Survey firms map quarries, farmland and pipelines from sites with no runway. They need a fixed-wing drone that takes off and lands vertically, cruises on its wing and carries a mapping camera. The operator runs its own aircraft and pays for every repair. A damaged section should therefore be replaceable on its own, and wearing parts should be ordinary trade items.

One person carries the aircraft to the site and rigs it there. It must accept packs the operator already owns: 22.2 V, 22 Ah, 195 × 76 × 70 mm, 2.35 kg. The usual camera weighs 600 g and measures 96 × 70 × 52 mm. Its 56 mm lens barrel looks down, and it is held by four M3 screws on a 64 × 50 mm pattern.

The maker is a light-aircraft and drone firm. It has machining, sheet cutting, composite lay-up, printing and electronics benches, and outside suppliers for castings, mouldings, pressings, springs and model-aircraft parts.

| Need | Target or limit |
|---|---|
| Production | 600 a year |
| Payload, camera included | 1 kg |
| Take-off mass with the 600 g camera | 6.65 kg |
| Flight time at about 19 m/s | 2.2 h |
| Cruising power | 215 W |
| Span | at most 2.4 m |
| Longest packed piece | at most 1.2 m |
| Rigging | one person, no tools |
| Wind at take-off and landing | 8 m/s |
| Touch-down sink rate | 1.5 m/s without damage |
| Air temperature, outdoors | −10 to 50 °C |
| Ceiling | 4,000 m |
| Works cost without pack and camera | €2,400 |

The designer's answer:

**What the flight asks**

The pack holds 22.2 × 22 = 488 Wh, so 2.2 h leaves about 220 W on average, hover included. My weight estimate with the camera is 8.05 kg, above the target. I size structure and drives for 8.45 kg, which is that estimate with the full 1 kg payload.

The cases that size things are full lift on all rotors, a 3 g pull-up, a hard touch-down and a climb to 4,000 m. Coordinates below are x to the right, y forward from the wing's leading edge and z up from the ground.

**1. Four lift rotors and a separate pusher**

- A tail-sitter needs no second drive. In an 8 m/s wind, though, its upright wing catches about 39 Pa × 0.53 m² × 1.2 = 25 N, a third of the weight.
- Tilting the front rotors would save the pusher's 348 g of motor, controller and propeller. Each tilt joint would then have to hold up to 40 N of thrust, and hover and cruise would share its faults.
- Fixed rotors have no such joint, and the operator can replace each drive alone.

The rotors stand at x ±347, y 259 and −426. Their middle is at y −83.5, on the balance point at −84.

**2. A wing that flies slowly and packs small**

A span of 2,180 mm and a root chord of 257 mm give about 0.53 m². With a lift coefficient of 1.3, stall at 8.05 kg is √(2 × 79 / (1.225 × 0.53 × 1.3)) = 13.7 m/s, below the 19 m/s cruise.

One panel per side would be about 1.08 m long with a boom across it that is 755 mm long over its motor mounts, and a damaged tip would cost the rotors' panel too. I split each side at x 127 and x 426. The outer wing with its spars is then 774 mm long.

**3. Telescoping tubes carry the bending**

Two carbon tubes cross the fuselage, Ø15.3 × 13 and Ø13.3 × 11. The inner spars slide into them, and the outer spars slide into the inner ones.

The worst section is just outside the root. At 3 g, 110 N at a 0.48 m lever gives 53 N m. The inner spars, Ø12.9 × 11 and Ø10.9 × 9, have 1,012 mm⁴ together, so the stress is 53,000 × 6.45 / 1,012 = 338 MPa. I assume about 800 MPa for the laminate, to be confirmed on bought tubes.

The Ø20 × 18 boom is weakest at its cable slot: 11,400 N mm × 10.4 / 1,410 mm⁴ = 84 MPa at full lift.

**4. Cored foam for the skins**

Carbon shells would be lighter, but hand lay-up at 600 a year works against the cost aim. Steam-moulded foam comes out of a tool almost finished, and the operator can glue it.

Our moulder's grade weighs 150 kg/m³. A solid outer wing would weigh 0.68 × 242 × 30 × 620 mm × 150 kg/m³ = 0.46 kg. I core it to 5 mm skins with ribs, and close it with a glued lid underneath. The inner wing has 3.3 mm skins. The outer wing's are thicker because hands grip it during rigging.

Closed rooms would swell on the climb, so 4 mm vents lead through ribs and joints.

**5. Joints that need no tools**

Each module pushes a headed hook past a sprung slider. Eight identical latches hold the wings, tail panels and nose. The tubes carry wing bending, so a wing's latch only keeps the wing on. A button starts to move at about 3.5 N.

Both lift motors on one side can draw 2 × 39 = 78 A. One shared pair of 40 A contacts can't carry that, so each wing plug has four power contacts, one pair per motor.

**6. Drives against their loads**

| Drive | Needs | Has |
|---|---|---|
| Lift, total thrust | 8.45 kgf | 4 × 4.1 = 16.4 kgf peak |
| Lift motor in loaded hover | 0.8 × 8.45 / 16.4 = 0.41 N m, for about 2 min | 0.4 lasting, 0.8 peak; just over lasting, so the motor's heating at 50 °C is to be tested |
| Pusher in cruise | 220 W at 75 rev/s or faster: at most 0.47 N m | 0.65 lasting, 1.3 peak |
| Aileron at 19 m/s | 0.3 × 221 Pa × 0.022 m² × 0.056 m = 0.08 N m | 0.12 lasting, 0.37 stall |
| Ruddervator at 19 m/s | about 0.04 N m | the same servo |

Each motor's own two ball bearings carry its propeller. Each servo's shaft lies on its hinge line. A pivot and a stud enter the surface's horn, so the drive parts when the panel comes off.

A pusher blade pointing down clears level ground by only 196 − 190.5 = 5.5 mm, so one that stopped upright might strike rough ground or grass on landing. At zero throttle the pusher's controller therefore stops and holds the blades level, guided by a position sensor at the end of the motor's shaft. The propeller can sit on its stud at any angle, so whoever fits one turns its blades level by hand and stores that angle in the controller. Even at 19 m/s the air turns them with at most 1.2 × 221 Pa × 0.007 m² × 0.1 m = 0.19 N m, well under the motor's lasting 0.65.

**7. A V-tail from one mould**

The tail panels have a symmetric section, so one moulding serves both sides, and so do the ruddervator, rib and horn. That serves the cost aim. Hanging the tail on the booms would lengthen both booms and route tail loads through the wing joints.

**8. Payload near the balance point, battery ahead**

The camera sits at y −108. Another 0.4 kg there moves the balance by only 0.4 × 24 / 8.45 = 1.1 mm. The pack lies forward under two straps and slides for trim.

**9. Legs that give**

The bought carbon bow is 24 × 3.5 mm. Each g puts about 32 N on a foot: 32 × 96 / 49 mm³ = 63 MPa. At 800 MPa it bears about 13 g. A 6 mm plywood H spreads the load along the belly foam. The fin's skid is the third foot.

**How the pieces are made**

- *Foam skins, hatches, lids and control surfaces:* steam moulded, with cores that draw out and lids where they can't.
- *Ribs, rings, sockets and horns:* injection-moulded ASA, for sunlight. Plates are 1.6 mm, with draft; the wing ribs and nose rings also have lightening windows.
- *Pusher mount and skid:* glass-filled nylon. *Hinges:* nylon. *Latch sliders and hatch bolt:* acetal.
- *Floors, shelves, rims and leg support:* laser-cut birch plywood, which needs no tool.
- *Battery tray, tube reinforcements, and cable, plug and latch covers:* polycarbonate sheet, cut to outline.
- *Motor mounts and boom saddles:* milled aluminium. Die-casting tools would not suit this volume.
- *Latch hooks, studs, sleeves and spinner:* turned.
- *Bought:* tubes, leg bow, motors, controllers, propellers, servos, avionics, connectors and screws.

**Where the leads run**

- Battery leads pass an anti-spark plug, which is also the main switch, to the distribution board.
- Each lift controller has its own feed and return. They pass the wing plug and a terminal board, and enter the boom through an edged slot.
- The pusher controller sits in the belly with its fins in the airflow. Its phase leads and the position sensor's lead run along the tail.
- Two hoses join the pitot probe to its sensor under the front hatch rim.

**Order of assembly**

1. Bond plates, leg support, floors and fin into one fuselage half, lay the cables, then close the other half.
2. Slide in the cross tubes. Bond the fuselage ribs and tail sockets, then screw on legs and tray.
3. Bond the nose-joint ring. Fit the pusher, avionics stack and camera.
4. Build each wing aside, with its ribs bonded while plugged into their mates, and keep glue out of the vents.
5. Plug on the modules and fit the propellers last.

For service, the lift controllers unplug at a bay in the wing that opens when the boom is unclamped, and the avionics stack lifts off its floor through the rear hatch's opening.

**Check against the brief**

| Target | Verdict |
|---|---|
| 600 a year | not shown: 16 milled parts per aircraft make 9,600 a year, and the machine hours have to be worked out |
| 1 kg payload | met in lift at sea level: peak thrust is 1.94 times the loaded weight; the spar tubes' strength is to be tested |
| 6.65 kg take-off | missed: about 8.05 kg. The foam is about 1.5 kg of it, so even a grade half as dense, which dents sooner, would save only about 0.75 of the 1.4 kg; the grade, and where the rest can come off, have to be worked out |
| 2.2 h | missed: (488 − 46 Wh for 2 min of hover) / 220 W = 2.0 h, no reserve. The autopilot is set to land with a fifth of the pack left, which gives (0.8 × 488 − 46) / 220 = about 1.6 h; would the buyer accept that? |
| 215 W | missed slightly: about 220 W estimated, to be worked out again with the lighter foam |
| Span 2.4 m | met: 2.18 m |
| Packed piece 1.2 m | met: fuselage without nose, pitot tip to spinner, 1.075 m |
| One person, no tools | no tools: met with latches, plugs and straps, with the propellers left on; one person's push on the wing plugs is to be tested |
| Owner's pack and camera | met in size: the 76 × 70 mm pack has a 110 × 80 mm bay, open into the nose, and the 56 mm barrel a 62 mm hole |
| Repair by section, trade wearing parts | wings, tail panels and nose unplug, and drives and legs are trade items; missed for skid and hinges, our own glued mouldings, which bought ones must replace |
| 8 m/s wind | to be tested |
| 1.5 m/s sink | missed by estimate: 1.8 m/s for the bow alone, but the foam under its support gives first |
| −10 to 50 °C | to be tested |
| 4,000 m | not shown: at equal revs thrust falls to about 0.67 × 16.4 = 11 kgf, 1.3 times the loaded weight, and the loaded stall rises to about 17 m/s. The cruising speed there has to be worked out, and the vents tested |
| €2,400 | not costed: parts, tools and hours have to be added up; foam tools, shared tail parts and laser-cut plates serve it |

Weak spots, all still open:

- At full lift a wing contact carries 39 of its 40 A, and each lift plug 39 A against 30 A lasting and 60 A peak, so full lift is for short bursts. Their length at 50 °C has to be worked out and set in the autopilot, or larger contacts fitted.
- The motor branches have no fuses, since an open one would drop the aircraft. A short could burn the leads, though: their protection has to be worked out, and the buyer asked about the risk left.
- The foam under the leg support may see up to 1.4 MPa at its corners at only 3 g with some drag on the feet, an estimate still to be tested. A 1.5 m/s sink gives 13 × 1.5 / 1.8 = 11 g, so about 1.4 × 11 / 3 = 5 MPa, and such foam crushes near 1 MPa. A larger support must carry the load into the fuselage's sides; its size and weight have to be worked out for the lighter foam, which crushes sooner still.

Open points, not yet in the model that follows:

- Holding up its release: leg support, foam grade, the rest of the excess weight, lift contacts, branch protection, skid and hinges, machine hours, cruising speed at 4,000 m, works cost and the buyer's answers on flight time and fuses.

design.py (build123d, millimetres) builds the pieces and their assembly, and ends with product, the parts list, where each made piece names the folder of its shop programs. Its other words: bodies: what moves as one, the first standing still; joins: how the copies of a body hold; joints: a tree, each at 0 in the pose drawn; stops: copies that meet at the end of a range; springs: their two ends; cables: drawn only; order: each copy with the way it comes from, and how far; show: about six seconds of the product at work; yearly: how many are made in a year; spec: the ratings, loads, sizes and flows of such a product; drives: what moves each axis; tools: tool points with their payload; balances: it walks, flies, swims or balances. Part 1 of 5:

FILE: design.py
"""The airframe's pieces share one datum, as their moulds do: x to the right wing tip, y forward from the wing's
leading edge, z up from the floor. Tail pieces are built about their hinge line, small parts about their own axis."""
import math
from functools import cache

from build123d import *


# ---- Fuselage skin. Rows: y, half width, belly, back, height of the widest line, fullness above and below
NOSE_JOINT, TAIL_END = 168, -790
JOINT_ROW = (NOSE_JOINT, 83, 106.5, 240, 168, 3, 4)
FUSELAGE_ROWS = [JOINT_ROW, (90, 85.5, 106, 248, 169, 3, 4.2), (10, 86, 106, 252.5, 170, 3, 4.3), (-70, 86, 107, 254, 171, 3, 4.3),
                 (-150, 85.5, 111, 253, 173, 3, 4.2), (-230, 83.5, 117, 250.5, 177, 3, 4), (-310, 76.5, 125, 247, 182, 2.9, 3.6),
                 (-390, 65.5, 133.5, 242.5, 186, 2.8, 3.3), (-470, 54, 141.5, 237.5, 189, 2.7, 3), (-550, 43, 149, 232.5, 191, 2.7, 2.9),
                 (-630, 34.5, 158, 229, 194, 2.8, 2.9), (-710, 30.5, 165, 226.5, 195, 3.1, 3.1), (TAIL_END, 29, 167, 224.5, 196, 3.6, 3.6)]
NOSE_ROWS = [JOINT_ROW, (195, 81.5, 107, 236, 167, 2.9, 3.8), (222, 79.5, 108, 231, 166, 2.8, 3.6), (249, 76, 109.5, 224.5, 165, 2.7, 3.4),
             (275, 70.5, 112.5, 217, 164, 2.6, 3.1), (298, 62, 117, 208, 163, 2.4, 2.8), (317, 50.5, 123.5, 198, 162, 2.3, 2.5),
             (332, 36, 132, 187, 161, 2.1, 2.2), (342, 22.5, 141.5, 177, 160, 2, 2), (348, 10, 151, 168, 160, 2, 2), (350, 1, 159, 161, 160, 2, 2)]
# Wing root fairing. Rows: x, growth ahead, behind, up and down
FAIRING_ROWS = [(56, 56, 50, 4, 28), (70, 54, 46, 2, 26), (80, 42, 30, 1.3, 19), (86, 22, 15, 0.9, 9), (92, 11, 7, 0.6, 3.5),
                (100, 4, 2.5, 0.3, 1), (109, 0.7, 0.4, 0.1, 0.2), (118, 0, 0, 0, 0), (126, 0, 0, 0, 0)]
# Ventral fin. Rows: y and z of the leading edge, y and z of the trailing edge, thickness
SKID_TOP = 12
FIN_ROWS = [(-644, SKID_TOP, -707, SKID_TOP, 11), (-571, 116, -707, 131, 21), (-559, 130, -709, 146, 22.5), (-545, 139, -714, 156, 24.5),
            (-531, 146, -721, 164, 26.7), (-518, 152.5, -728, 172, 29)]

HULL, SHELL, SKIN, WEB, LID_LAP, PAD_EDGE = 4.3, 4.2, 3.3, 3.3, 4, 6
OUTER_SKIN = 5  # the outer wings have no film, and are gripped to rig them: a thumb's 20 N strain a skin by 1.1%
HOLLOW = (-680, 154)
FRAMES = [(76, 86), (-32, -22), (-196, -188), (-290, -282), (-403, -397), (-513, -507), (-619, -613)]
CELL_FRONT, CELL_REAR, INNER_RIBS, OUTER_RIBS = -13, -210, (139, 220, 302, 396), (439, 508, 577, 646, 715, 784, 853, 913, 988, 1062)
TIP_CELL_REAR = -182  # beyond the aileron and the second spar
FAIRING_POCKETS = [(-93, -52, 204, 226), (-159, -151, 204, 219), (-29, -8, 207, 218), (-200, -181, 203.5, 211)]
# Two cores drawn out of each tail panel's root: x, and pairs of y and half thickness
TAIL_CORES = [[(-30, (52, 5.1), (107, 5.5), (135, 2.7)), (290, (52, 3.9), (70, 3.4), (84, 2.1))], [(-30, (16, 3.1), (38, 4.5)), (290, (16, 2.8), (38, 3.6))]]
FIN_CORE = [(45, (-659, 3.5), (-647, 3.7), (-630, 2.1)), (190, (-660.5, 6.6), (-575, 10.4), (-536, 6.6))]  # drawn out of the fin's top: z, and the same pairs
CORE_WEB = 2  # ties the slender cores for the tail's spar and the fin's antenna to their neighbours
BOOM_BED = (26, 207.1)  # where the inner wing's lid rises over the boom: width, top
# The rooms in wings, tails and fin breathe through the joints and the tail bay as the aircraft climbs; keep the vents free of glue. Size, and places in y
VENT, FRONT_VENT, INNER_VENT, OUTER_VENT, TAIL_VENTS, FIN_VENT = 4, -22, -190, -140, (24, 70), -650

# ---- Wing. Rows: x, leading edge, trailing edge, thickness
HALF_SPAN, CHORD, WING_DEPTH, WING_Z, INCIDENCE = 1090, 257, 32, 212, 2.9
CAMBER = 0.24  # of the section's thickness
EDGE = 3  # trailing edges, as thin as the foam fills
ROOT_X, MID_X = 126.75, 426
INNER_ROWS = [(x, 0, -CHORD, WING_DEPTH) for x in (ROOT_X + 1, MID_X - 1)]
OUTER_ROWS = [(MID_X, 0, -CHORD, WING_DEPTH), (980, 0, -227, 28.3)]
TIP_ROWS = [OUTER_ROWS[-1], (1005, -2, -225.6, 27.6), (1028, -8, -224.4, 26.2), (1048, -18, -223.3, 24), (1064, -32, -222.4, 21),
            (1077, -53, -221.7, 16.5), (1085, -82, -221.3, 11.5), (HALF_SPAN, -128, -221, 5)]
BALANCE_Y = -84
# Main and second spar: y, z, outside of the cross tube, its bore, and the x at which the outer spar ends
SPARS = [(-40, 215, 15.3, 13, 911), (-170, 210, 13.3, 11, 851)]
TUBE_PLAY, TUBE_WALLS = 0.1, 2  # each tube is ground to slide in the next; its bore is 2 less than the next one's
TUBE_LEAD = 0.4  # chamfer on the ends that plug together
INNER_SPAR_START, OUTER_SPAR_START, SPAR_STAGGER = 6, 316, 12  # an inner wing's main spar finds its tube first
AILERON_Y, AILERON_Z, AILERON_END = -190, 207.5, 827
AILERON_HINGES = (561, 681, 801)
AILERON_UP, AILERON_DOWN, SERVO_TILT, AILERON_ARM_TILT = 22, 28, 12, 7
CHANNEL_Y, CHANNEL_WIDTH, CHANNEL_TOP = -118, 40, 216.5  # cable channel under the inner wing
BOARD_POCKET = (144, 37, 220.5)  # reach in x, half length, ceiling
BOARD_HATCH = 162  # the terminal board and its plug come out through a notch in the lid, under the film
# The lift controllers and the aileron servo plug in at the edge of an open bay in the lid, a finger's width apart. The boom holds the bay's cover shut
PLUG_BAY, PLUG_COVER, COVER_LAP = (41, -153, -58), 0.8, 4  # bay: width, from, to; the cover's thickness, and its seat at each end
PLUG_SHELF, LIFT_PLUG_AT, SERVO_PLUG_Y = (306, 372), (310, 14), -77  # shelf: from, to in x; sockets: x of their backs, and each side of the channel
FILM_X, FILM = (138, 326), 0.1

# ---- Tail. Rows from the root joint and the hinge line: span, leading edge, trailing edge, thickness
DIHEDRAL, TAIL_SWEEP, TAIL_APEX_Z, TAIL_ROOT, TAIL_HINGE_Y = 35, 5, 181.6, 58, -739.5
TAIL_ROWS = [(0, 149.5, -48, 19.5), (314, 67.5, -70.7, 13.5)]
TAIL_TIP_ROWS = [TAIL_ROWS[-1], (322, 65, -71.3, 13), (329, 58, -71.8, 11.5), (335, 41, -72.2, 8.5), (339, 5, -72.5, 4.5)]
SOCKET_DEEP, SOCKET_THICK, SOCKET_EDGE = 17, 22.4, 10
RUDDER_END, RUDDER_HINGES, RUDDER_UP, RUDDER_DOWN = 266, (89, 166, 247), 28, 20
TAIL_SPAR_Y, TAIL_SPAR_X, JOINER = 45, (-47, 270), (8, 6, 45)  # joiner: outside, bore, length
TAIL_LATCH = (-9.2, 92)
TAIL_PEG_Y, TAIL_PEG, TAIL_PEG_SLOT = 121, (4, 9, 2.5), (4.8, 4.1)  # sets the panel's incidence: diameter, length, cone; its slot lies along the chord
DOUBLER = (-30, 84, 9)  # from, to, half width

# ---- Moulded ribs and rings: a plate, and a rim that laps the foam's end
PLATE, RIM, PROUD, DRAFT, BORE_DRAFT, COLLAR, COLLAR_WALL = 1.6, 1.2, 0.3, 0.8, 1, 5, 1.6
RIB_WIDTH, RIB_NOSE, RING_WIDTH, RING_CHEEK, RING_RIM = 11, 3.5, 6.5, 11, 1.4
PILOT, PILOT_LARGE, SCREW_BOSS = 1.7, 2.3, 5  # for thread-cutting screws of 2.2 and 2.9
ROOT_WINDOWS, MID_WINDOWS, WINDOW_EDGE = [(-9, -27), (-150, -158), (-182, -208)], [(-9, -27), (-51, -76), (-108, -159)], 4
RING_PEGS, PEG = (111.5, 229), 3.5
RING_WINDOWS = [(59, 127, 73, 151), (59, 185, 73, 204)]  # lightening windows beside the bay: x and z of two corners

# ---- Quick-release latch, about the hook's axis
HOOK_HEAD, HOOK_NECK, HOOK_LENGTH, HOOK_HOLE, HOOK_PAD = 6, 4, 8, 6.6, 4
LATCH_SUNK, LATCH_TRAVEL, LATCH_WALL, LATCH_SCREWS, LATCH_DEEP = 12.9, 1.5, 3, 20, 9.5
HOOK_SHOULDER, HOOK_CATCH, HOOK_LAND, HOOK_TIP = PLATE - 0.2, PLATE + LATCH_WALL + 0.5, 0.6, 3.4  # it catches with the joint still 0.5 open
SLIDER = (11, -4.3, 6.5, 2.7)  # width, foot, shoulder, thickness
SLIDER_EYE = (-2.05, 5)  # 0.95 behind the hook's head; pressed, it clears the head by 0.5 at each end
STEM, BUTTON = 5, (7, 15.4, 17)  # button: width, underside, top
LATCH_SPRING = dict(wire=0.4, outer=2.8, active_coils=6, free_length=6.8, fitted_length=5.5)  # 3.5 N at rest, 6 N to let go
HOOK_SCREW, HOOK_WASHER = 10, (5, 0.3)
ROOT_LATCH, MID_LATCH = (-72, 218.3), (-92, 218.2)

# ---- Connectors: D-sub size B (9W4) at the wings, size E (9-pin) at the nose. Flange length, hole pitch, shell length
DSUB_B, DSUB_E, DSUB_HIGH, DSUB_SHELL = (53, 47, 39), (30.8, 25, 16.9), 12.5, 8.4
DSUB_SEAT, DSUB_EARS, DSUB_SPACERS, DSUB_ROWS = 3.5, 5, 8.1, (1.37, 1.42)
DSUB_POWER = (13.72, 6.86)  # each lift controller has its own plus and minus contact, so far from the middle
DSUB_STANDOFF = 2  # the spacers hold the plug's body off its board, clear of the leads' clipped ends
DSUB_SUNK, BOARD_LOCK = DSUB_SEAT - PLATE, 3.2  # recess for the screws' heads; hole for the plug's board locks
WING_PLUG_Z, NOSE_PLUGS = 211, (25, 214)
WING_BOARD, BOARD = (68, 16), 1.6

# ---- Servo 28.5 x 13 x 31.1, from the underside of its lugs, and the drive to the control surface
SERVO, SERVO_NOSE, SERVO_LUGS, SERVO_HOLES, SERVO_LUG = (28.5, 13, 19.9), 6.5, 38.4, 33.5, 1.8
SERVO_CASE, SERVO_COLLAR, SERVO_SPLINE, ARM_FACE, ARM_THICK, ARM_RADIUS = 5.5, 7.2, 11.2, 13.6, 2, 16
SERVO_SHELF, BOX_WALL, SERVO_BOX = 4.4, 1.6, (398, -175.8, -221)  # the box: inner end, front, rear
# A pivot on the servo's shaft and a stud on its arm both enter the horn, so that the surface gets a couple and no side force
STUD, STUD_TIP, STUD_SLOT = (4.2, 6.5), (2.8, 1.6), (5.2, 4.3)  # the tip's cone: diameter, length
PIVOT_SEAT, PIVOT_BORE, PIVOT_LEAD, HORN_BOSS, HORN_FUNNEL = SERVO_SPLINE + 1, 2.1, 0.2, 5.5, 0.8
AILERON_ARM_X, RUDDER_ARM_X, HORN_GAP, AILERON_HORN, RUDDER_HORN = 430, 5.5, 0.5, 11, 7
HINGE_GAP, NOSE_LAND, NOSE_BEVEL, END_GAP = 1, 1.5, 26, 1.5
LEAF, KNUCKLE, HINGE_PIN = (12, 8, 2.4), (7, 2.4), 2.4  # leaf: length, height, thickness; knuckle: diameter, width
KNUCKLE_GAP = 0.2
ANCHOR = (7, 2.4)  # cross bar at the leaf's end

# ---- Booms and lift rotors
BOOM_X, BOOM_Z, BOOM_D, BOOM_BORE = 347, 193, 20, 18
FRONT_ROTOR, REAR_ROTOR, BOOM_NOTCH = 259, -426, -240
MOUNT_NOSE, MOUNT_TAIL, MOUNT_NECK, MOUNT_WIDTH, NECK_WIDTH, MOUNT_CORNER = 35, -38, -62, 43, 23, 7
MOUNT_HALF, MOUNT_WALL, MOUNT_TOP, MOUNT_FLOOR, CLAMP_GAP, MOUNT_LUG, MOUNT_TAP = 12, 1.2, 1.6, 1.2, 0.5, 5.6, 5.5
MOUNT_SCREWS = [(x, s * y) for x, y in ((24, 18.7), (-46, 13), (-56.5, 13)) for s in (1, -1)]
MOUNT_LEADS, SHAFT_RELIEF, BOOM_END = (-30.5, 9, 14), 9, -39  # slot for the phase leads: place, width, length
SHOULDER = (7.5, 3.25, 12)  # the neck's outer corners are milled off, down to the lugs: from the middle, depth, cutter
MOUNT_LAND = 20  # from here to the nose the halves meet, so that the front screws clamp solid metal
MOUNT_VENTS, MOUNT_VENT, SEAT_WINDOWS = (-27, -15, -3, 9, 21), (9, 31), (18.5, 8, 30)  # windows: place, width, length
CLAMP_WIDTH, CLAMP_SCREWS, CLAMP_BASE, CLAMP_NECK, CLAMP_WALL, CAP_LENGTH, CAP_EAR, CAP_WALL = 37, 30.4, 7, 18, 1.5, 8, 5, 2
BOOM_SLOT, EDGING = (60, 12), 0.7  # for the wing's cables
DOWEL, DOWEL_PROUD, MOUNT_DOWEL = (2.5, 6), 2.5, -51  # dowels in the main saddles and the motor seats enter the boom, and set the rotors upright
LIFT_MOTOR, MOTOR_HOLES, MOTOR_BASE, PROP_HOLES, PROP_HUB = (49.8, 27), 25, 4, 12, 6
PROP_RADIUS, LIFT_PITCH, PUSH_PITCH, LIFT_POSE, PUSH_POSE = 190.5, 127, 254, 29.5, 90  # the pusher's blades are held level
# Blade rows: radius, width ahead of and behind the blade's line, thickness
LIFT_BLADE = [(8, 8, 8, 5), (20, 8.5, 6.5, 4.5), (28, 9.5, 6, 4), (36, 10.3, 19, 3.6), (43, 10.5, 29, 3.4), (50, 10.5, 29, 3.2),
              (70, 9.8, 24, 2.8), (110, 7.8, 15.5, 2.2), (150, 5.5, 9, 1.6), (186, 3.4, 3.6, 1.1), (PROP_RADIUS, 1.8, 1.8, 0.8)]
PUSH_BLADE = [(8, 7, 7, 9), (24, 7.5, 7.5, 7), (45, 10, 12, 5), (70, 12, 16, 4), (100, 12, 16, 3.2), (135, 9.5, 12.5, 2.5),
              (165, 6, 8.5, 1.8), (184, 2.5, 5, 1.2), (PROP_RADIUS, 0.5, 2.5, 0.8)]
LIFT_ESC, PUSH_ESC = (66, 30, 11), (74, 37, 16)

# ---- Pusher
PUSHER_Z, PUSH_MOTOR, PUSH_CROSS, PUSH_SEAT, PUSH_HUB, PUSH_STUD = 196, (42.5, 45), 35, 54, 13, (8, 24)
FIREWALL, FIREWALL_THICK, FIREWALL_BOSS, FIREWALL_TABS = 46, 2.5, 8, (20, 40)
SPINNER, SPINNER_TAP, SPINNER_DRILL, SPINNER_BAR = (19, 31), 14, (6.8, 19), (4, 25)  # cross hole for a tommy bar: diameter, height
ESC_SEAT, ESC_COVER, ESC_WINDOW = (-335, 128, 6.1), (106, 48, 1.5), (62, 27)  # seat: y, z, slope of the belly
BATTEN, BATTEN_Y = (40, 12), 47  # the cover is screwed to two battens

# ---- Hatches. Half outlines: x, y, corner radius
LEDGE_Z, LEDGE, SEAM = 226, 6, 0.35
HATCH_FRONT, HATCH_SPLIT, HATCH_REAR = 140, -170, -283
FRONT_HATCH = [(70, HATCH_SPLIT, 5), (70, -12, 90), (62.5, 36, 90), (60, HATCH_FRONT, 34)]
REAR_HATCH = [(53, HATCH_REAR, 18), (60, -232, 200), (61, HATCH_SPLIT, 0)]
BELLY_HATCH = [(42, -160, 8), (42, -55, 8)]
HATCH_SCREWS, HATCH_MAGNET, MAGNET = (55.5, -178), -277.5, (6, 3)
TONGUE = (40, -178, -148)  # width, from, to
CATCH, CATCH_Z, CATCH_FLOOR, CATCH_TOP = (16, 112, 139), 232.8, 237, 245  # the hatch latch's case: width, from, to
BOLT_TRAVEL, BOLT_TIP, BOLT_BODY, BOLT_ROD, BOLT_KNOB = 3.5, 142.4, 125, (2.4, 108), (3, 126, 131)
BOLT_RAMP = (2.4, 3.5)  # under the tip, longer than the bolt's catch, so that the hatch snaps shut: length, height
BOLT_SPRING = dict(wire=0.45, outer=3.8, active_coils=10, free_length=15.5, fitted_length=11.5)  # 3.8 N at rest, 5.7 N to let go
KEEPER, CATCH_PLATE = (30, 242), (36, 96)  # keeper: width, top; plate: width, rear end
MAST_BASE, MAST_Z, PITOT_Z, PITOT = (30, 147, 180), 239.6, 262, (4, 187, 173)  # the probe: diameter, mouth, rear end
STATIC_HOLES, SPIGOTS, SPIGOT, HOSE = (0.6, 7), ((1.1, 168), (-1.1, 171)), (1.2, 0.7), 1.8  # spigots for total and static pressure: height, end

# ---- Bays: half width, from, to, floor, roof
BATTERY_BAY, PAYLOAD_BAY, AVIONICS_BAY = (55, -32, NOSE_JOINT + 1, 117, 204), (72, -190, -30, 122, 198.5), (58, -290, -188, 137, 223)
TAIL_BAY = [(-288, 52, 142, 222, 16), (-450, 38, 155, 221, 16), (-620, 17, 174, 213, 9), (TAIL_END, 13, 178, 212, 8)]  # y, half width, floor, roof, radius
NOSE_INLET, AIR_OUTLET = (55, 161, 12), (8, -452, -420)  # the outlet in the belly is twice as large as both inlets
PLY, THIN = 3, 2
NOSE_PLATE = (50, 178, 292)
SIDE_PLATE, SIDE_PLATE_X = (-184, -26, 200), 66  # from, to, lower edge
LUG_Z, LUG, LUG_EYE = 210, (12, 13, 15, 1.5), (6, 5.5)  # lifting lug: width, upright, reach, thickness; its eye, from the tip
RODS, ROD_D = ((72, -288, 190), (26.5, -630, 192)), 4  # bedded in a bead on the skin
COVER = (-29, 86, 168, 192, 1)  # cable cover: from, to, bottom, top, thickness
# The pack goes in tilted through the front hatch, and slides along its bay until the aircraft balances on the mark: forward under the mapping nose,
# as drawn with camera and wiring, and up to 74 further back, clear of the nose's eye, when that carries a gimbal
BATTERY, BATTERY_Y, STRAP = (76, 195, 70), 168, (20, 1.2)
STRAPS = (82, 122)  # both lie under the hatch
# The tray ends behind the nose joint. Ears guide the straps, and three bearers give them room over the leg support
TRAY, TRAY_EAR, TRAY_WINDOWS, TRAY_HOLE = (-2, 164), (4, 8), [(22, 14, 94), (18, 110, 148)], (2.8, 5.2)  # from, to; ear: reach, length; windows: half width, from, to
BEARER, BEARERS, TRAY_SCREW_X = (74, 16), (6, 102, 156), 29
GRIP = (12, 160, 2)  # two strips of foam rubber grip the pack, and keep it off the screws' heads
LEG_LINE, LEG_ROOT, LEG_TIP, LEG_THICK, LEG_BEND, LEG_SCREW_X = 81, 24, 14, 3.5, 30, 45
LEG_SOLE = 1.4  # the feet's edges are rounded, so that they slide outward as the bow gives, and the laminate doesn't splinter
LEG_ARCH, LEG_SUPPORT = ((0, 107.5), (59, 107.5), (107, 68), (148, -0.5)), (54, 67, 95)
# The support's two rails are bonded along the belly from frame to frame, and take the legs' pitching moment
RAIL_ROOT, RAIL_ENDS, RAIL_KERB = 18, ((-30, 10), (162, 16)), 2  # ends: y, width
SILL = (43, 126)  # along the bay's floor, over the ends of the support's cross bar: inner edge, top
LEG_NUT, HATCH_NUT = (3, 12, 0.8, 4.1, 5.2), (2, 7, 0.5, 2.8, 3)  # tee nuts: thread, flange, its thickness, barrel, its length
CAMERA_Y, LENS_HOLE, CAMERA, CAMERA_SCREWS, BELLY_SCREWS = -108, 62, (96, 70, 52), (32, 25), (33, 44)
FLOOR = (52, -185, -35)
STACK_Y, STACK_HOLES, SHELF, STANDOFFS, STANDOFF_STUD = -232, (70, 64), (82, 76), (8, 30, 25), 8
RADAR, AUTOPILOT, RTK, REGULATOR, RADIO = (36, 30, 12), (44, 72, 17), (42, 56, 12), (13, 55, 33), (11, 48, 28)
GPS, GPS_Y, GPS_Z = (58, 19), -358, 240
ANTENNA, FRONT_ANTENNA, REAR_ANTENNA, ANTENNA_PLATE = (27, 23, 52), (-35, 246), (-463, 228), (34, 44)
FIN_ANTENNA = (6, 195, -667, 13)  # diameter, length, y, z
WALL_SEAT, WALL_FENCE = (73, -236, 160), 4  # regulator and radio lie in fenced seats on the avionics bay's walls: x, y, z
# Sockets in the autopilot's walls, about the middle of its base
PORT, PORTS = (10, 4.5, 3), {"left wing": (-13, 36, 11.5), "airspeed": (0, 36, 11.5), "right wing": (13, 36, 11.5), "left nose": (-13, 36, 4.5), "camera": (0, 36, 4.5),
                             "right nose": (13, 36, 4.5), "left tail": (-13, -36, 11.5), "satellite": (0, -36, 11.5), "right tail": (13, -36, 11.5), "pusher": (-13, -36, 4.5),
                             "power": (-22, 20, 8), "survey": (-22, 4, 8), "servo rail": (-22, -14, 8), "radio": (22, 4, 8), "radar": (22, -14, 8)}
# Plugs: thickness, width, length of the socket, length of the plug's grip, pitch of the poles
QS8, XT60, SERVO_PLUG, PLUG_DEEP = (15, 35, 24, 18, 17), (8.2, 15.7, 16, 8.5, 7.2), (4, 10, 16, 7, 2.54), 7.5
BULKHEAD, SOCKET_X, SOCKET_EARS = (78, 146, 168), 26, (45, 10, 3)  # half width, from, to in z; the battery socket's ears: pitch, width, thickness
# Wire pads and plugs of the distribution board (plus, minus) and of the terminal boards, about each board's middle
PADS = {"battery": ((6, 32), (22, 32)), "right front": ((29.4, 8), (37, 8)), "right rear": ((37, -4), (29.4, -4)),
        "left front": ((-29.4, 8), (-37, 8)), "left rear": ((-37, -4), (-29.4, -4)),
        "pusher": ((-5.45, -17), (5.45, -17)), "regulator": ((-32, -14), (-32, -19)), "autopilot": ((-31, 20),)}
LIFT_FEEDS = ("right front", "right rear", "left front", "left rear")
WIRE_HOLES = {"battery": 5.5, **dict.fromkeys(LIFT_FEEDS, 3.75)}
POWER_HOLE = 3.8
ESC_PADS, ESC_HOLE, SIGNAL_PLUGS = (18.6, 4.2), 3, (30, 4.4, -3)  # plugs: x, y of the throttles, y of the servo

UP = (Align.CENTER, Align.CENTER, Align.MIN)
X, Y, Z = Vector(1, 0, 0), Vector(0, 1, 0), Vector(0, 0, 1)


# ======================================================================== Drawing aids
def tan(degrees):
    return math.tan(math.radians(degrees))


def level(z):
    return Plane.XY.offset(z)


def side(x):
    """Sketch plane in y and z, facing +x."""
    return Plane.YZ.offset(x)


def across(y):
    """Sketch plane in x and z, facing aft."""
    return Plane.XZ.offset(-y)


def block(x0, x1, y0, y1, z0, z1):
    return Solid.make_box(abs(x1 - x0), abs(y1 - y0), abs(z1 - z0), Plane((min(x0, x1), min(y0, y1), min(z0, z1))))


def rod(d, start, end, draft=0):
    """A round bar; with draft it narrows toward its end."""
    way = Vector(end) - Vector(start)
    plane = Plane(start, z_dir=way)
    if draft:
        return Solid.make_cone(d / 2, d / 2 - way.length * tan(draft), way.length, plane)
    return Solid.make_cylinder(d / 2, way.length, plane)


def profile(corners, grow=0):
    """A face from corners (x, y, radius) in anticlockwise order, its edges moved outward by grow."""
    points, arcs = [Vector(*c[:2]) for c in corners], []
    for k, (point, corner) in enumerate(zip(points, corners)):
        come, go = (point - points[k - 1]).normalized(), (points[(k + 1) % len(points)] - point).normalized()
        turn = math.atan2(come.cross(go).Z, come.dot(go))
        out = (come + go).normalized().cross(Z)
        point += out * (grow / math.cos(turn / 2))
        radius = max(corner[2] + grow * math.copysign(1, turn), 0) if len(corner) > 2 and corner[2] else 0
        leg, rise = radius * abs(math.tan(turn / 2)), math.copysign(radius / math.cos(turn / 2) - radius, turn)
        arcs.append((point - come * leg, point - out * rise, point + go * leg))
    edges = []
    for before, (start, middle, end) in zip(arcs[-1:] + arcs, arcs):
        if (start - before[2]).length > 1e-6:
            edges.append(Edge.make_line(before[2], start))
        if (end - start).length > 1e-6:
            edges.append(Edge.make_three_point_arc(start, middle, end))
    return Face(Wire(edges))


def both(half):
    """A whole outline from its right half, listed from the rear forward."""
    return [*half, *((-x, *rest) for x, *rest in half[::-1])]


def oblong(x0, x1, y0, y1, radius=0):
    return [(x0, y0, radius), (x1, y0, radius), (x1, y1, radius), (x0, y1, radius)]


def prism(corners, plane, depth, grow=0, draft=0):
    """An outline drawn out from a plane; with draft it narrows on its way."""
    if not draft:
        return Solid.extrude(plane * profile(corners, grow), plane.z_dir * depth)
    far = plane.offset(depth) * profile(corners, grow - abs(depth) * tan(draft))
    return Solid.make_loft([(plane * profile(corners, grow)).outer_wire(), far.outer_wire()], True)


def frame(origin, z_dir, y_dir):
    return Location(Plane(origin, Vector(y_dir).cross(Vector(z_dir)), z_dir))


def twin(place):
    """The same place on the left side, for a piece that is symmetric in its own x."""
    plane = Plane(place)
    return frame(*(Vector(-v.X, v.Y, v.Z) for v in (plane.origin, plane.z_dir, plane.y_dir)))


def pair(*places):
    """Right places, then left ones."""
    return [*places, *map(twin, places)]


def left_hand(shape):
    with BuildPart() as other:
        add(shape)
        mirror(about=Plane.YZ, mode=Mode.REPLACE)
    return other.part


# ======================================================================== Skin
def hoop(row, grow=0):
    """One section of the fuselage."""
    y, half, belly, back, mid, n_above, n_below = row
    points = []
    for k in range(32):
        c, s = math.cos(math.radians(k * 11.25 - 146.25)), math.sin(math.radians(k * 11.25 - 146.25))
        n, high = (n_above, back - mid) if s > 0 else (n_below, mid - belly)
        reach = (abs(c) ** n + abs(s) ** n) ** (-1 / n)
        points.append((reach * c * (half + grow), y, mid + reach * s * (high + grow)))
    return Wire([Edge.make_spline(points, periodic=True, parameters=list(range(33)))])


def ordinate(s, depth, camber, edge):
    """Mean line and half thickness of a four-digit aerofoil at the share s of its chord."""
    half = 5 * depth * (0.2969 * math.sqrt(s) - 0.126 * s - 0.3516 * s**2 + 0.2843 * s**3 - 0.1036 * s**4) + edge * s / 2
    return camber * depth * (1 - ((s - 0.4) / (0.4 if s < 0.4 else 0.6)) ** 2), half


def foil(lay, front, back, depth, camber=0, edge=EDGE, grow=0, upto=1, swell=(0, 0)):
    """An aerofoil, grown all round, and cut off at the share upto; lay(y, height) puts its points in space."""
    def point(t):
        s = min(upto * t * t, 1)
        mean, half = ordinate(s, depth, camber, edge)
        return Vector(front + (back - front) * s, mean + math.copysign(half + swell[t < 0] * (1 - (1 - abs(t)) ** 4), t))

    points = []
    for t in (k / 14 for k in range(-14, 15)):
        out = (point(min(t + 1e-4, 1)) - point(max(t - 1e-4, -1))).normalized().cross(Z)
        grown = point(t) + out * grow
        points.append(lay(grown.X - grow * t**8, grown.Y))
    return Wire([Edge.make_spline(points, parameters=list(range(29))), Edge.make_line(points[-1], points[0])])


def chord_z(y):
    return WING_Z + y * tan(INCIDENCE)


def wing_foil(x, front=0, back=-CHORD, depth=WING_DEPTH, **more):
    return foil(lambda y, h: (x, y, chord_z(y) + h), front, back, depth, CAMBER, **more)


def wing_faces(y):
    """Height of the inner wing's lower and upper face."""
    mean, half = ordinate(-y / CHORD, WING_DEPTH, CAMBER, EDGE)
    return chord_z(y) + mean - half, chord_z(y) + mean + half


SKEW = Rot(0, 0, TAIL_SWEEP)  # the tail's root joint, as seen from its swept hinge line
TAILS = [Pos(0, 0, TAIL_APEX_Z) * Rot(0, -angle, 0) * Pos(TAIL_ROOT, TAIL_HINGE_Y) * SKEW.inverse() for angle in (DIHEDRAL, 180 - DIHEDRAL)]
TAIL = TAILS[0]


def tail_foil(span, front, back, depth, **more):
    return SKEW * foil(lambda y, h: (span, y, h), front, back, depth, **more)


def socket_foil(grow=0, upto=1):
    return tail_foil(*TAIL_ROWS[0][:3], SOCKET_THICK, edge=SOCKET_EDGE, grow=grow, upto=upto)


def fin_foil(front, front_z, back, back_z, depth, **more):
    return foil(lambda y, h: (h, y, front_z + (back_z - front_z) * (y - front) / (back - front)), front, back, depth, **more)


@cache
def fuselage_skin():
    return Solid.make_loft([hoop(row) for row in FUSELAGE_ROWS])


@cache
def fuselage_hollow():
    return Solid.make_loft([hoop(row, -HULL) for row in FUSELAGE_ROWS])


def nose_hollow(wall=SHELL):
    """The rows fall back toward the tip, so that the wall stays even."""
    return Solid.make_loft([hoop((y - 0.003 * wall * (y - NOSE_JOINT), *rest), -wall) for y, *rest in NOSE_ROWS[:-2]])


def below_skin(rows, face, skin=SKIN):
    """All that lies under the inside of a wing's upper (face 1) or lower (face -1) skin."""
    def section(x, front, back, depth):
        points = []
        for s in (0.015 + 0.935 * (k / 12) ** 1.7 for k in range(13)):
            y, (mean, half) = front + (back - front) * s, ordinate(s, depth, CAMBER, EDGE)
            points.append(Vector(x, y, chord_z(y) + mean + face * (half - skin)))
        legs = [points[-1], Vector(x, points[-1].Y, 170), Vector(x, points[0].Y, 170), points[0]]
        return Wire([Edge.make_spline(points, parameters=list(range(13))), *map(Edge.make_line, legs, legs[1:])])

    return Solid.make_loft([section(*row) for row in rows], True)


@cache
def fin_skin():
    return Solid.make_loft([fin_foil(*row) for row in FIN_ROWS[:2]], True).fuse(Solid.make_loft([fin_foil(*row) for row in FIN_ROWS[1:]]))


@cache
def outer_wing_skin():
    return Solid.make_loft([wing_foil(*row) for row in OUTER_ROWS], True).fuse(Solid.make_loft([wing_foil(*row) for row in TIP_ROWS]))


@cache
def tail_skin():
    return Solid.make_loft([tail_foil(*row) for row in TAIL_ROWS], True).fuse(Solid.make_loft([tail_foil(*row) for row in TAIL_TIP_ROWS]))


def bay(rows):
    return Solid.make_loft([(across(y) * profile(oblong(-half, half, floor, roof, r))).outer_wire() for y, half, floor, roof, r in rows], True)


class Cap:
    """A rib or ring on the end of a foam piece: its outside, the room in it, and the zone that its rim covers."""

    def __init__(self, outline, way, depth, zone, hollow=1, rim=RIM):
        lean = depth * tan(DRAFT)
        self.zone = zone
        self.outside = Solid.make_loft([outline(PROUD + lean, 1), Pos(way * depth) * outline(PROUD, 1)], True)
        self.room = Solid.make_loft([Pos(way * PLATE) * outline(PROUD - rim, hollow), Pos(way * (depth + 1)) * outline(PROUD - rim + lean, hollow)], True)

    def shell(self):
        return (self.outside & self.zone).cut(self.room)

    def rebate(self):
        """What the foam gives up, so that its end is a tenon in the cap."""
        return self.zone.cut(self.room)


def rim_zone(edge, joint):
    """All between a joint (in x) and a rim's free edge, which runs through corners from the rear forward."""
    corners = [(joint, edge[0][1] - RIB_WIDTH * tan(BORE_DRAFT)), *edge, (joint, edge[-1][1])]
    return prism(corners if edge[0][0] > joint else corners[::-1], level(-300), 600)


def wing_cap(joint, way, edge, hollow=0.99):
    zone = rim_zone([(joint + way * x, *rest) for x, *rest in edge], joint - way)
    return Cap(lambda grow, upto: wing_foil(joint, grow=grow, upto=upto), X * way, RIB_WIDTH + 1, zone, hollow)


@cache
def root_cap(way):
    return wing_cap(ROOT_X, way, [(RIB_WIDTH, -CHORD - 4), (RIB_WIDTH, 4)])


@cache
def mid_cap(way):
    lens = [(RIB_WIDTH, -88, 1100), (RIB_NOSE, 4)]
    if way < 0:
        return wing_cap(MID_X, way, [(RIB_WIDTH - 4, -CHORD - 4), (RIB_WIDTH, -170, 600), *lens])
    return wing_cap(MID_X, way, [(RIB_WIDTH, AILERON_Y + HINGE_GAP), *lens], 0.735)


@cache
def tail_cap():
    zone = SKEW * rim_zone([(8, HINGE_GAP), (11.5, 90, 350), (RIB_NOSE, 154)], -1)
    return Cap(lambda grow, upto: tail_foil(*TAIL_ROWS[0], grow=grow, upto=upto), X, RIB_WIDTH + 2, zone, 0.75)


@cache
def socket_cap():
    zone = SKEW * rim_zone([(-SOCKET_DEEP, -56), (-SOCKET_DEEP, 112, 130), (-RIB_NOSE, 150), (-RIB_NOSE, 170)], 12)
    return Cap(socket_foil, -X, SOCKET_DEEP + 1, zone)


@cache
def ring_cap(way):
    steps = [(RING_WIDTH, 90), (RING_WIDTH, 132, 20), (RING_CHEEK, 144, 20), (RING_CHEEK, 194, 20), (RING_WIDTH, 206, 20), (RING_WIDTH, 260)]
    corners = [(NOSE_JOINT + way * y, *rest) for y, *rest in [(-1, 90), *steps, (-1, 260)]][::way]
    return Cap(lambda grow, upto: hoop(JOINT_ROW, grow), Y * way, RING_CHEEK + 1, prism(corners, side(-100), 200), rim=RING_RIM)


def skid_tenon():
    """The fin's foot, which the skid is glued on."""
    front, _, back, _, depth = FIN_ROWS[0]
    half = [(1.8, back + 19, 1), (depth / 2 - 1.9, back + 35, 60), (depth / 2 - 1.9, front - 19, 20), (1.8, front - 10, 1)]
    return prism(both(half), level(SKID_TOP), 2.5 - SKID_TOP, draft=2)


# ======================================================================== Places shared by several pieces (right side)
ROOT_LATCH_AT = frame((ROOT_X, *ROOT_LATCH), -X, Z)
MID_LATCH_AT = frame((MID_X, *MID_LATCH), -X, Z)
TAIL_LATCH_AT = frame((*TAIL_LATCH, 0), -X, Z)
NOSE_LATCH_AT = frame((JOINT_ROW[1] - LATCH_SUNK, NOSE_JOINT, JOINT_ROW[4]), -Y, X)
WING_PLUG_AT = frame((ROOT_X, CHANNEL_Y, WING_PLUG_Z), X, Z)
NOSE_PLUG_AT = frame((NOSE_PLUGS[0], NOSE_JOINT, NOSE_PLUGS[1]), Y, Z)
BACK = Rot(0, 180, 0)  # the other side of a joint
AILERON_AXIS = Pos(0, AILERON_Y, AILERON_Z)
AILERON_DRIVE = AILERON_AXIS * Rot(AILERON_ARM_TILT, 0, 0)
AILERON_SERVO_AT = AILERON_AXIS * Rot(SERVO_TILT, 0, 0) * frame((AILERON_ARM_X - ARM_FACE, 0, 0), X, -Y)
RUDDER_SERVO_AT = frame((RUDDER_ARM_X - ARM_FACE, 0, 0), X, Y)
SERVO_SCREWS = [SERVO[0] / 2 - SERVO_NOSE + way * SERVO_HOLES / 2 for way in (-1, 1)]
ESC_AT = Pos(0, *ESC_SEAT[:2]) * Rot(-ESC_SEAT[2], 0, 0)
FIREWALL_AT = frame((0, TAIL_END, PUSHER_Z), -Y, Z)
DOUBLER_AT = TAIL * SKEW * frame((-SOCKET_DEEP - THIN, 0, 0), X, Y)
STACK = [(i * STACK_HOLES[0] / 2, STACK_Y + j * STACK_HOLES[1] / 2) for i in (1, -1) for j in (1, -1)]
LEG_Z = LEG_ARCH[0][1]
BAY_Z = BATTERY_BAY[3]
SUPPORT_Z, TRAY_Z = BAY_Z - 2 * PLY, BAY_Z + PLY
PACK_Z = TRAY_Z + THIN + GRIP[2]
RAILS = (TRAY_SCREW_X + RAIL_ROOT / 2, *(y for y, _ in RAIL_ENDS))
FLOOR_Z = PAYLOAD_BAY[3] - PLY
BOLT_Z = (CATCH_Z + CATCH_FLOOR) / 2
ROD_AT, ROD_LENGTH = frame(RODS[0], Vector(RODS[1]) - RODS[0], (Vector(RODS[1]) - RODS[0]).cross(X)), math.dist(*RODS)
BATTENS = [ESC_AT * Pos(0, way * BATTEN_Y, ESC_COVER[2]) for way in (1, -1)]


def spar_d(spar, step):
    """Outside of a spar: step 0 the cross tube, 1 the inner wing's, 2 the outer wing's."""
    return spar[3] - TUBE_WALLS * (step - 1) - TUBE_PLAY if step else spar[2]


def spar_rod(spar, d, x0, x1, draft=0):
    return rod(d, (x0, *spar[:2]), (x1, *spar[:2]), draft)


def tail_joint_x(y):
    return -y * tan(TAIL_SWEEP)


def latch_seat(floor=0):
    """Guide walls and screw bosses for a slider, on the inside of a plate."""
    width, foot, shoulder, _ = SLIDER
    well, bed = LATCH_SPRING["outer"] / 2 + 0.2, foot - LATCH_SPRING["fitted_length"]
    with BuildPart() as seat:
        with BuildSketch(level(floor)):
            add(profile(both([(well + 1.5, bed - 1.4, 1), (well + 1.5, foot - 3, 0.5), (width / 2 + 1.7, foot - 3, 1), (width / 2 + 1.7, shoulder + 1.5, 1)])))
            SlotCenterToCenter(LATCH_SCREWS, SCREW_BOSS)
        extrude(amount=PLATE + LATCH_WALL - floor, taper=DRAFT)
    return seat.part


def latch_way():
    """Room for the slider, its stem and its spring; holes for the hook and the cover's screws."""
    width, foot, shoulder, _ = SLIDER
    well, bed, low = LATCH_SPRING["outer"] / 2 + 0.2, foot - LATCH_SPRING["fitted_length"], foot - LATCH_TRAVEL
    half = [(well, bed), (well, low), (width / 2 + 0.2, low), (width / 2 + 0.2, shoulder), (STEM / 2 + 0.2, shoulder), (STEM / 2 + 0.2, BUTTON[2])]
    return [prism(both(half), level(PLATE), LATCH_WALL + 0.1, draft=-DRAFT), prism(oblong(-STEM / 2 - 0.3, STEM / 2 + 0.3, shoulder + 2, BUTTON[2]), level(PLATE + LATCH_WALL), 18, draft=-DRAFT),
            rod(HOOK_HOLE, (0, 0, -4), (0, 0, PLATE + 1)), *(rod(PILOT, (x, 0, -4), (x, 0, 6)) for x in (-LATCH_SCREWS / 2, LATCH_SCREWS / 2))]


def latch_pocket(up=20, down=-30):
    return block(-LATCH_SCREWS / 2 - 3.5, LATCH_SCREWS / 2 + 3.5, down, up, 0, LATCH_DEEP)


def hook_pad():
    return rod(HOOK_HEAD, (0, 0, 0), (0, 0, -HOOK_PAD), DRAFT)


def hook_hole():
    return rod(2.2, (0, 0, 1), (0, 0, -HOOK_PAD - 1))


def hook_pocket(reach=30):
    return block(-4.5, 4.5, -reach, reach, 0, -HOOK_PAD - 2.5)


def power_contacts():
    """A1 to A4 along a wing's connector: plus, minus, minus, plus."""
    return sorted(way * x for way in (-1, 1) for x in DSUB_POWER)


def dsub_outline(size):
    """The recess in the joint's face that takes a connector's screws."""
    return oblong(-size[1] / 2 - 3.2, size[1] / 2 + 3.2, -DSUB_SHELL / 2 - 1.4, DSUB_SHELL / 2 + 1.4, 3)


def dsub_pan(size):
    return prism(dsub_outline(size), level(1), DSUB_SEAT - 1, PLATE, DRAFT)


def dsub_recess(size):
    return prism(dsub_outline(size), level(DSUB_SUNK), -DSUB_SUNK - 1, draft=-DRAFT)


def dsub_holes(size):
    window = oblong(-size[2] / 2 - 0.9, size[2] / 2 + 0.9, -DSUB_SHELL / 2 - 0.9, DSUB_SHELL / 2 + 0.9, 2.5)
    return [dsub_recess(size), prism(window, level(-1), DSUB_SEAT + 2), *(rod(3.4, (x, 0, -1), (x, 0, DSUB_SEAT + 1)) for x in (-size[1] / 2, size[1] / 2))]


def dsub_pocket(size, deep):
    return block(-size[1] / 2 - 5.2, size[1] / 2 + 5.2, -DSUB_HIGH / 2 - 1, DSUB_HIGH / 2 + 1, 0, deep)


def servo_outline(length, play):
    middle = SERVO[0] / 2 - SERVO_NOSE
    return oblong(-SERVO[1] / 2 - play, SERVO[1] / 2 + play, middle - length / 2 - play, middle + length / 2 + play, (2.5 if length > SERVO[0] else 0.8) + play)

def servo_bay(outline, shelf, grow=0):
    """Open from the joint down to a shelf for the lugs, and cored from behind. The plane lies on the shelf and faces the joint."""
    return [prism(outline, shelf, ARM_FACE, grow, -DRAFT), prism(outline, shelf.offset(-SERVO_SHELF), -SERVO[2], grow, -DRAFT)]


def servo_window():
    return [prism(servo_outline(SERVO[0], 0.15), level(1), -SERVO_SHELF - 2), *(rod(PILOT, (0, y, 1), (0, y, -SERVO_SHELF - 1)) for y in SERVO_SCREWS)]


def aileron_box():
    """The servo box in y and z: it follows the wing's back, and hangs below the wing as far as the tilted servo does."""
    _, front, rear = SERVO_BOX
    under = lambda y: AILERON_Z + (y - AILERON_Y) * tan(SERVO_TILT) - SERVO[1] / 2 - 2.6
    return [(rear, under(rear), 2.5), (front, under(front), 2.5), (front, wing_faces(front)[1] + 1.1, 2.5), (rear, wing_faces(rear)[1] + 1.1, 2.5)]


def aileron_bay():
    """Outline, shelf and growth of the room in the servo box."""
    return aileron_box(), side(AILERON_ARM_X - ARM_FACE), -BOX_WALL - 0.2


def rudder_bay():
    """The room for the servo in a tail socket widens forward, as the socket does."""
    (_, rear, r), _, (half, front, _), _ = servo_outline(SERVO_LUGS, 0.2)
    return both([(half, rear, r), (half + 2.4, front, r)]), Plane(RUDDER_SERVO_AT), 0


def hinge_slots(places, way):
    """Slots through the foam for the hinges' knuckles and for the leaves that point forward (way 1) or aft."""
    length, _, thick = LEAF
    half = [(KNUCKLE[1] + 0.5, -3), (KNUCKLE[1] + 0.5, KNUCKLE[0] / 2 + 0.6), (thick / 2, KNUCKLE[0] / 2 + 0.6), (thick / 2, length - ANCHOR[1]),
            (ANCHOR[0] / 2, length - ANCHOR[1]), (ANCHOR[0] / 2, length)]
    return [place * Rot(0, 0, 90 - 90 * way) * prism(both(half), level(-20), 40) for place in places]


def surface_wedge(start, end, grow=0, draft=0):
    """What lies behind a control surface's bevelled nose, about its hinge line."""
    nose, high = -HINGE_GAP / 2, 16
    rear = nose - (high - NOSE_LAND) * tan(NOSE_BEVEL)
    return prism([(-90, -high), (rear, -high), (nose, -NOSE_LAND), (nose, NOSE_LAND), (rear, high), (-90, high)], side(start), end - start, grow, draft)


def bevelled(cap, axis, face):
    """A cap with the nose of its control surface."""
    cap.outside &= axis * surface_wedge(face - 1, face + 15, 0, DRAFT)
    cap.room &= axis * surface_wedge(face - 1, face + 15, -RIM, -DRAFT)
    return cap


@cache
def aileron_cap():
    face = AILERON_ARM_X + HORN_GAP
    zone = rim_zone([(face + RIB_NOSE, -CHORD - 4), (face + AILERON_HORN, -222, 80), (face + AILERON_HORN, AILERON_Y + 2)], MID_X)
    return bevelled(Cap(lambda grow, upto: wing_foil(face, grow=grow, upto=upto), X, AILERON_HORN + 1, zone, 0.99), AILERON_AXIS, face)


@cache
def rudder_cap():
    face = RUDDER_ARM_X + HORN_GAP
    zone = rim_zone([(face + RIB_NOSE, -54), (face + RUDDER_HORN, -34, 30), (face + RUDDER_HORN, 2)], -10)
    outline = lambda grow, upto: foil(lambda y, h: (face, y, h), *TAIL_ROWS[0][1:], grow=grow, upto=upto)
    return bevelled(Cap(outline, X, RUDDER_HORN + 1, zone, 0.988), Pos(), face)


def horn_notches(face):
    """Room in a surface's root for the horn's hub and boss; the foam between and behind them is keyed into the horn."""
    return [block(face, face + STUD[1] + 1, y - 4.4, y + 4.4, -20, 20) for y in (0, -ARM_RADIUS)]


def saddle_length(spar):
    return spar[3] + 2 * CLAMP_WALL


def saddle_outline(spar):
    """A boom saddle in x and z, about the boom's axis."""
    top = spar[1] - BOOM_Z + saddle_length(spar) / 2
    return both([(CLAMP_WIDTH / 2, CLAMP_GAP / 2), (CLAMP_WIDTH / 2, CLAMP_BASE, 1), (CLAMP_NECK / 2, CLAMP_BASE, 3.5), (CLAMP_NECK / 2, top, 3)])


def slab(sizes, z0, z1, grow=0):
    """A block over half width, from and to."""
    return block(-sizes[0] - grow, sizes[0] + grow, sizes[1] - grow, sizes[2] + grow, z0, z1)


def wall_seat(x0, x1, grow):
    _, y, z = WALL_SEAT
    return prism(oblong(y - REGULATOR[1] / 2, y + REGULATOR[1] / 2, z, z + REGULATOR[2]), side(x0), x1 - x0, grow)


# ======================================================================== Foam: expanded polyolefin, steam moulded
@cache
def fuselage_hull():
    """The right half from outside, with its seats for the nose ring, the root rib and the tail socket."""
    fairing = Solid.make_loft([wing_foil(x, ahead, -CHORD - behind, swell=(up, down)) for x, ahead, behind, up, down in FAIRING_ROWS])
    _, front, back, _ = TAIL_ROWS[0]
    tail_stub = Solid.make_loft([tail_foil(span, front + ahead, back + 1, SOCKET_THICK + thicker, edge=SOCKET_EDGE + thicker - 1)
                                 for span, ahead, thicker in ((-40, 22, 12), (-27, 15, 6), (-15, 5, 1.5), (-2, -1, -0.6))])
    start, end, wide = DOUBLER
    with BuildPart() as hull:
        add(fuselage_skin())
        split(bisect_by=Plane.YZ)
        add([fairing, TAIL * tail_stub])
        add([ring_cap(-1).rebate(), root_cap(-1).rebate(), TAIL * socket_cap().zone], mode=Mode.SUBTRACT)
        add([block(ROOT_X - RIB_WIDTH, ROOT_X, -CHORD - 5, -CHORD * 0.88, 190, 220), ROOT_LATCH_AT * latch_pocket(), NOSE_LATCH_AT * latch_pocket(),
             Pos(0, 0, -DSUB_HIGH) * WING_PLUG_AT * BACK * dsub_pocket(DSUB_B, RIB_WIDTH),
             *(collar_notch(spar, spar_d(spar, 0), ROOT_X, -1) for spar in SPARS), DOUBLER_AT * block(-wide, wide + 12, start - 16, end, 0, THIN + 1)], mode=Mode.SUBTRACT)
    return hull.part


@cache
def fuselage_coring():
    """The room between the frames, less the decks and pads that carry hatches, plates, receivers and the fin, the rod's bead and the wall seat."""
    y = REAR_ANTENNA[0]
    pads = [(HATCH_REAR, HOLLOW[1], LEDGE_Z - PLY - 4, 270), (*SIDE_PLATE[:2], PAYLOAD_BAY[4], 270), (FLOOR[1] - 2, FLOOR[2] + 4, 90, FLOOR_Z),
            (LEG_SUPPORT[1] - PAD_EDGE, LEG_SUPPORT[2] + PAD_EDGE, 90, SILL[1]), (*RAILS[1:], 90, SUPPORT_Z + RAIL_KERB),
            (GPS_Y - GPS[0] / 2 - 4, GPS_Y + GPS[0] / 2 + 4, GPS_Z - 4, 270), (y - ANTENNA_PLATE[1] / 2 - 4, y + ANTENNA_PLATE[1] / 2 + 4, REAR_ANTENNA[1] - THIN - 4, 270),
            (HOLLOW[0] - 1, FRAMES[-1][1], PUSHER_Z + 3, 270)]
    keel = [(HOLLOW[0] - 1, 90), (FRAMES[-2][0] + 1, 90), (FRAMES[-2][0] + 1, FIN_ROWS[-1][1] + 4), (HOLLOW[0] - 1, FIN_ROWS[-1][3] + 1)]
    kept = [*(block(-2, 100, *pad) for pad in pads), prism(keel, side(-2), 100), wall_seat(WALL_SEAT[0] - WALL_FENCE, 100, WALL_FENCE),
            ESC_AT * block(-2, 100, -ESC_COVER[0] / 2 - 5, ESC_COVER[0] / 2 + 5, -20, ESC_COVER[2] + PLY + PAD_EDGE),
            ROD_AT * block(-ROD_D / 2, 20, -ROD_D / 2 - WEB, ROD_D / 2 + WEB, -WEB, ROD_LENGTH + WEB)]
    ends = [HOLLOW[1], *(y for span in FRAMES for y in span[::-1]), HOLLOW[0]]
    return [room for span in zip(ends[1::2], ends[0::2]) for room in (block(-1, 99, *span, 95, 265) & fuselage_hollow()).cut(*kept).solids()]


@cache
def fuselage_cores():
    """Bays, seats and ways, all hollowed from the centre plane outward."""
    start, end, bottom, top, thick = COVER
    y, z = REAR_ANTENNA
    reach = PUSH_CROSS / 2 + 3.5
    sills = [(SILL[0], BAY_Z), SILL, (BATTERY_BAY[0], SILL[1], 8)]
    bays = [prism(both([*(foot or [(wide, floor, corner)]), (wide, roof)]), across(front), front - rear)
            for (wide, rear, front, floor, roof), corner, foot in ((BATTERY_BAY, 0, sills), (PAYLOAD_BAY, 20, None), (AVIONICS_BAY, 0, None))]
    hatches = [*(prism(both(outline), level(LEDGE_Z - PLY), 50, SEAM) for outline in (FRONT_HATCH, REAR_HATCH)),
               prism(both(FRONT_HATCH), level(PAYLOAD_BAY[4] - 1), 30, -LEDGE), prism(both(BELLY_HATCH), level(80), FLOOR_Z - 79, SEAM),
               block(0, AVIONICS_BAY[0], AVIONICS_BAY[2] - 1, SIDE_PLATE[0] + 1, PAYLOAD_BAY[4] - 1, AVIONICS_BAY[4])]
    plate_seats = [block(0, SIDE_PLATE_X + PLY, *SIDE_PLATE[:2], PAYLOAD_BAY[4] - 1, LEDGE_Z), slab(FLOOR, FLOOR_Z, PAYLOAD_BAY[3] + 1), wall_seat(0, WALL_SEAT[0], 0.2),
                   slab(LEG_SUPPORT, SUPPORT_Z, BAY_Z), slab(RAILS, SUPPORT_Z, BAY_Z + 1),
                   slab((LEG_SCREW_X + LEG_NUT[1] / 2, LEG_LINE - LEG_NUT[1] / 2, LEG_LINE + LEG_NUT[1] / 2), SUPPORT_Z + 1, BAY_Z + LEG_NUT[2] + 0.3, 0.3),
                   block(0, 90, LEG_LINE - LEG_ROOT / 2 - 0.4, LEG_LINE + LEG_ROOT / 2 + 0.4, 80, LEG_Z + LEG_THICK)]
    # Over the battery: connectors, airspeed sensor and hose, keeper, pitot mast, the nose ring's pegs
    roof = [block(0, NOSE_PLUGS[0] + 18, HATCH_FRONT - 12, NOSE_JOINT, BATTERY_BAY[4] - 1, LEDGE_Z - PLY), block(0, NOSE_PLUGS[0], HATCH_FRONT - 1, HATCH_FRONT + 10, LEDGE_Z - PLY - 1, LEDGE_Z),
            block(0, 3, 153, NOSE_JOINT, LEDGE_Z - PLY - 1, 270), block(0, KEEPER[0] / 2, HATCH_FRONT, HATCH_FRONT + SEAM + PLY, LEDGE_Z, 270),
            block(0, MAST_BASE[0] / 2, MAST_BASE[1], NOSE_JOINT, MAST_Z, 270), block(0, 3, RAILS[2] - 3, NOSE_JOINT, 100, BAY_Z + 1)]
    cable_way = [block(50, BATTERY_BAY[0] + thick, start - 2, end, bottom, top), block(50, BATTERY_BAY[0] + 10, PAYLOAD_BAY[2] - 3, end + 1, bottom + 5, top - 5)]
    wing_root = [*(spar_rod(spar, spar_d(spar, 0), 0, ROOT_X) for spar in SPARS), WING_PLUG_AT * BACK * dsub_pocket(DSUB_B, ROOT_X - 60),
                 *(prism(oblong(*pocket, 3.5), side(50), ROOT_X - RIB_WIDTH - HULL - 50) for pocket in FAIRING_POCKETS)]
    belly = [block(0, RADAR[0] / 2 + 1, STACK_Y - RADAR[1] / 2 - 1, STACK_Y + RADAR[1] / 2 + 1, 80, AVIONICS_BAY[3] + 1), fin_skin(),
             ESC_AT * block(-1, ESC_COVER[1] / 2, -ESC_COVER[0] / 2, ESC_COVER[0] / 2 + 0.6, -50, ESC_COVER[2]),
             ESC_AT * block(-1, PUSH_ESC[1] / 2 + 2.2, -PUSH_ESC[0] / 2 - 4.5, PUSH_ESC[0] / 2 + 4.5, 0, 30),
             *(place * shape for place in BATTENS for shape in (block(-1, BATTEN[0] / 2, -BATTEN[1] / 2, BATTEN[1] / 2, -1, PLY), block(-1, 4, -7, 7, 0, 30))),
             prism(oblong(-AIR_OUTLET[0], *AIR_OUTLET, 5), level(120), 40),
             *(rod(d, (0, at_y, 160), (0, at_y, 190)) for d, at_y in ((FIN_ANTENNA[0] + 1, FIN_ANTENNA[2]), (VENT, FIN_VENT)))]
    back = [rod(GPS[0], (0, GPS_Y, GPS_Z), (0, GPS_Y, 270)), rod(12, (0, GPS_Y, 200), (0, GPS_Y, 260)), rod(ANTENNA[0] + 0.6, (0, y, z - 1), (0, y, 270)), rod(16, (0, y, 200), (0, y, z)),
            block(0, ANTENNA_PLATE[0] / 2, y - ANTENNA_PLATE[1] / 2, y + ANTENNA_PLATE[1] / 2, z - THIN, z)]
    rod_groove = ROD_AT * prism(oblong(-24, ROD_D / 2, -ROD_D / 2, ROD_D / 2, ROD_D / 2 - 0.1), level(0), ROD_LENGTH)
    tail = [prism([(0, 182), (13, 182), (38, 199.5), (38, 211), (0, 211)], across(TAIL_HINGE_Y + 31), 41),  # servo
            FIREWALL_AT * prism(oblong(-FIREWALL / 2, FIREWALL / 2, -FIREWALL / 2, FIREWALL / 2, 5.5), level(1), -FIREWALL_THICK - 1),  # the mount's plate lies on a shoulder
            *(FIREWALL_AT * prism(oblong(-reach, reach, way * PUSH_CROSS / 2 - 3.5, way * PUSH_CROSS / 2 + 3.5, 3.4), level(0), -FIREWALL_BOSS - 1) for way in (1, -1)),
            *(FIREWALL_AT * block(-FIREWALL_TABS[0] / 2, FIREWALL_TABS[0] / 2, 0, way * (FIREWALL / 2 - 1), 0, -FIREWALL_TABS[1]) for way in (1, -1))]
    return [*bays, bay(TAIL_BAY), *hatches, *plate_seats, *roof, *cable_way, *wing_root, *belly, *back, rod_groove, *tail]


def joiner_bed():
    """The hole that beds a tail joiner's inner end, drilled after moulding: diameter, start and end."""
    return JOINER[0] + 0.1, *((TAIL * Pos(x, TAIL_SPAR_Y)).position for x in (-SOCKET_DEEP, -JOINER[2] - 6))


@cache
def make_fuselage_right():
    with BuildPart() as half:
        add(fuselage_hull())
        add(fuselage_cores(), mode=Mode.SUBTRACT)
        add(fuselage_coring(), mode=Mode.SUBTRACT)
        add(rod(*joiner_bed()), mode=Mode.SUBTRACT)
    return half.part


def make_fuselage_left():
    return left_hand(make_fuselage_right())


def collar_notch(spar, d, joint, way):
    reach = d / 2 + COLLAR_WALL + 0.3
    return block(joint, joint + way * (COLLAR + 0.2), spar[0] - reach, spar[0] + reach, 180, 250)


def make_nose():
    x, z, d = NOSE_INLET
    ledges = [block(way * (NOSE_PLATE[0] - 6), way * 90, NOSE_JOINT + RING_WIDTH, 360, 90, PACK_Z - THIN) for way in (1, -1)]
    with BuildPart() as nose:
        add(Solid.make_loft([hoop(row) for row in NOSE_ROWS]))
        add(ring_cap(1).rebate(), mode=Mode.SUBTRACT)
        add(nose_hollow().cut(*ledges), mode=Mode.SUBTRACT)
        with BuildSketch(across(NOSE_ROWS[-1][0])):  # cooling inlets
            with Locations((x, z), (-x, z)):
                Circle(d / 2)
        extrude(amount=80, taper=1, mode=Mode.SUBTRACT)
    return nose.part


def hatch_room(outline, *pads):
    return (fuselage_hollow() & prism(outline, level(LEDGE_Z - 1), 50, -SEAM - SHELL)).cut(*pads)
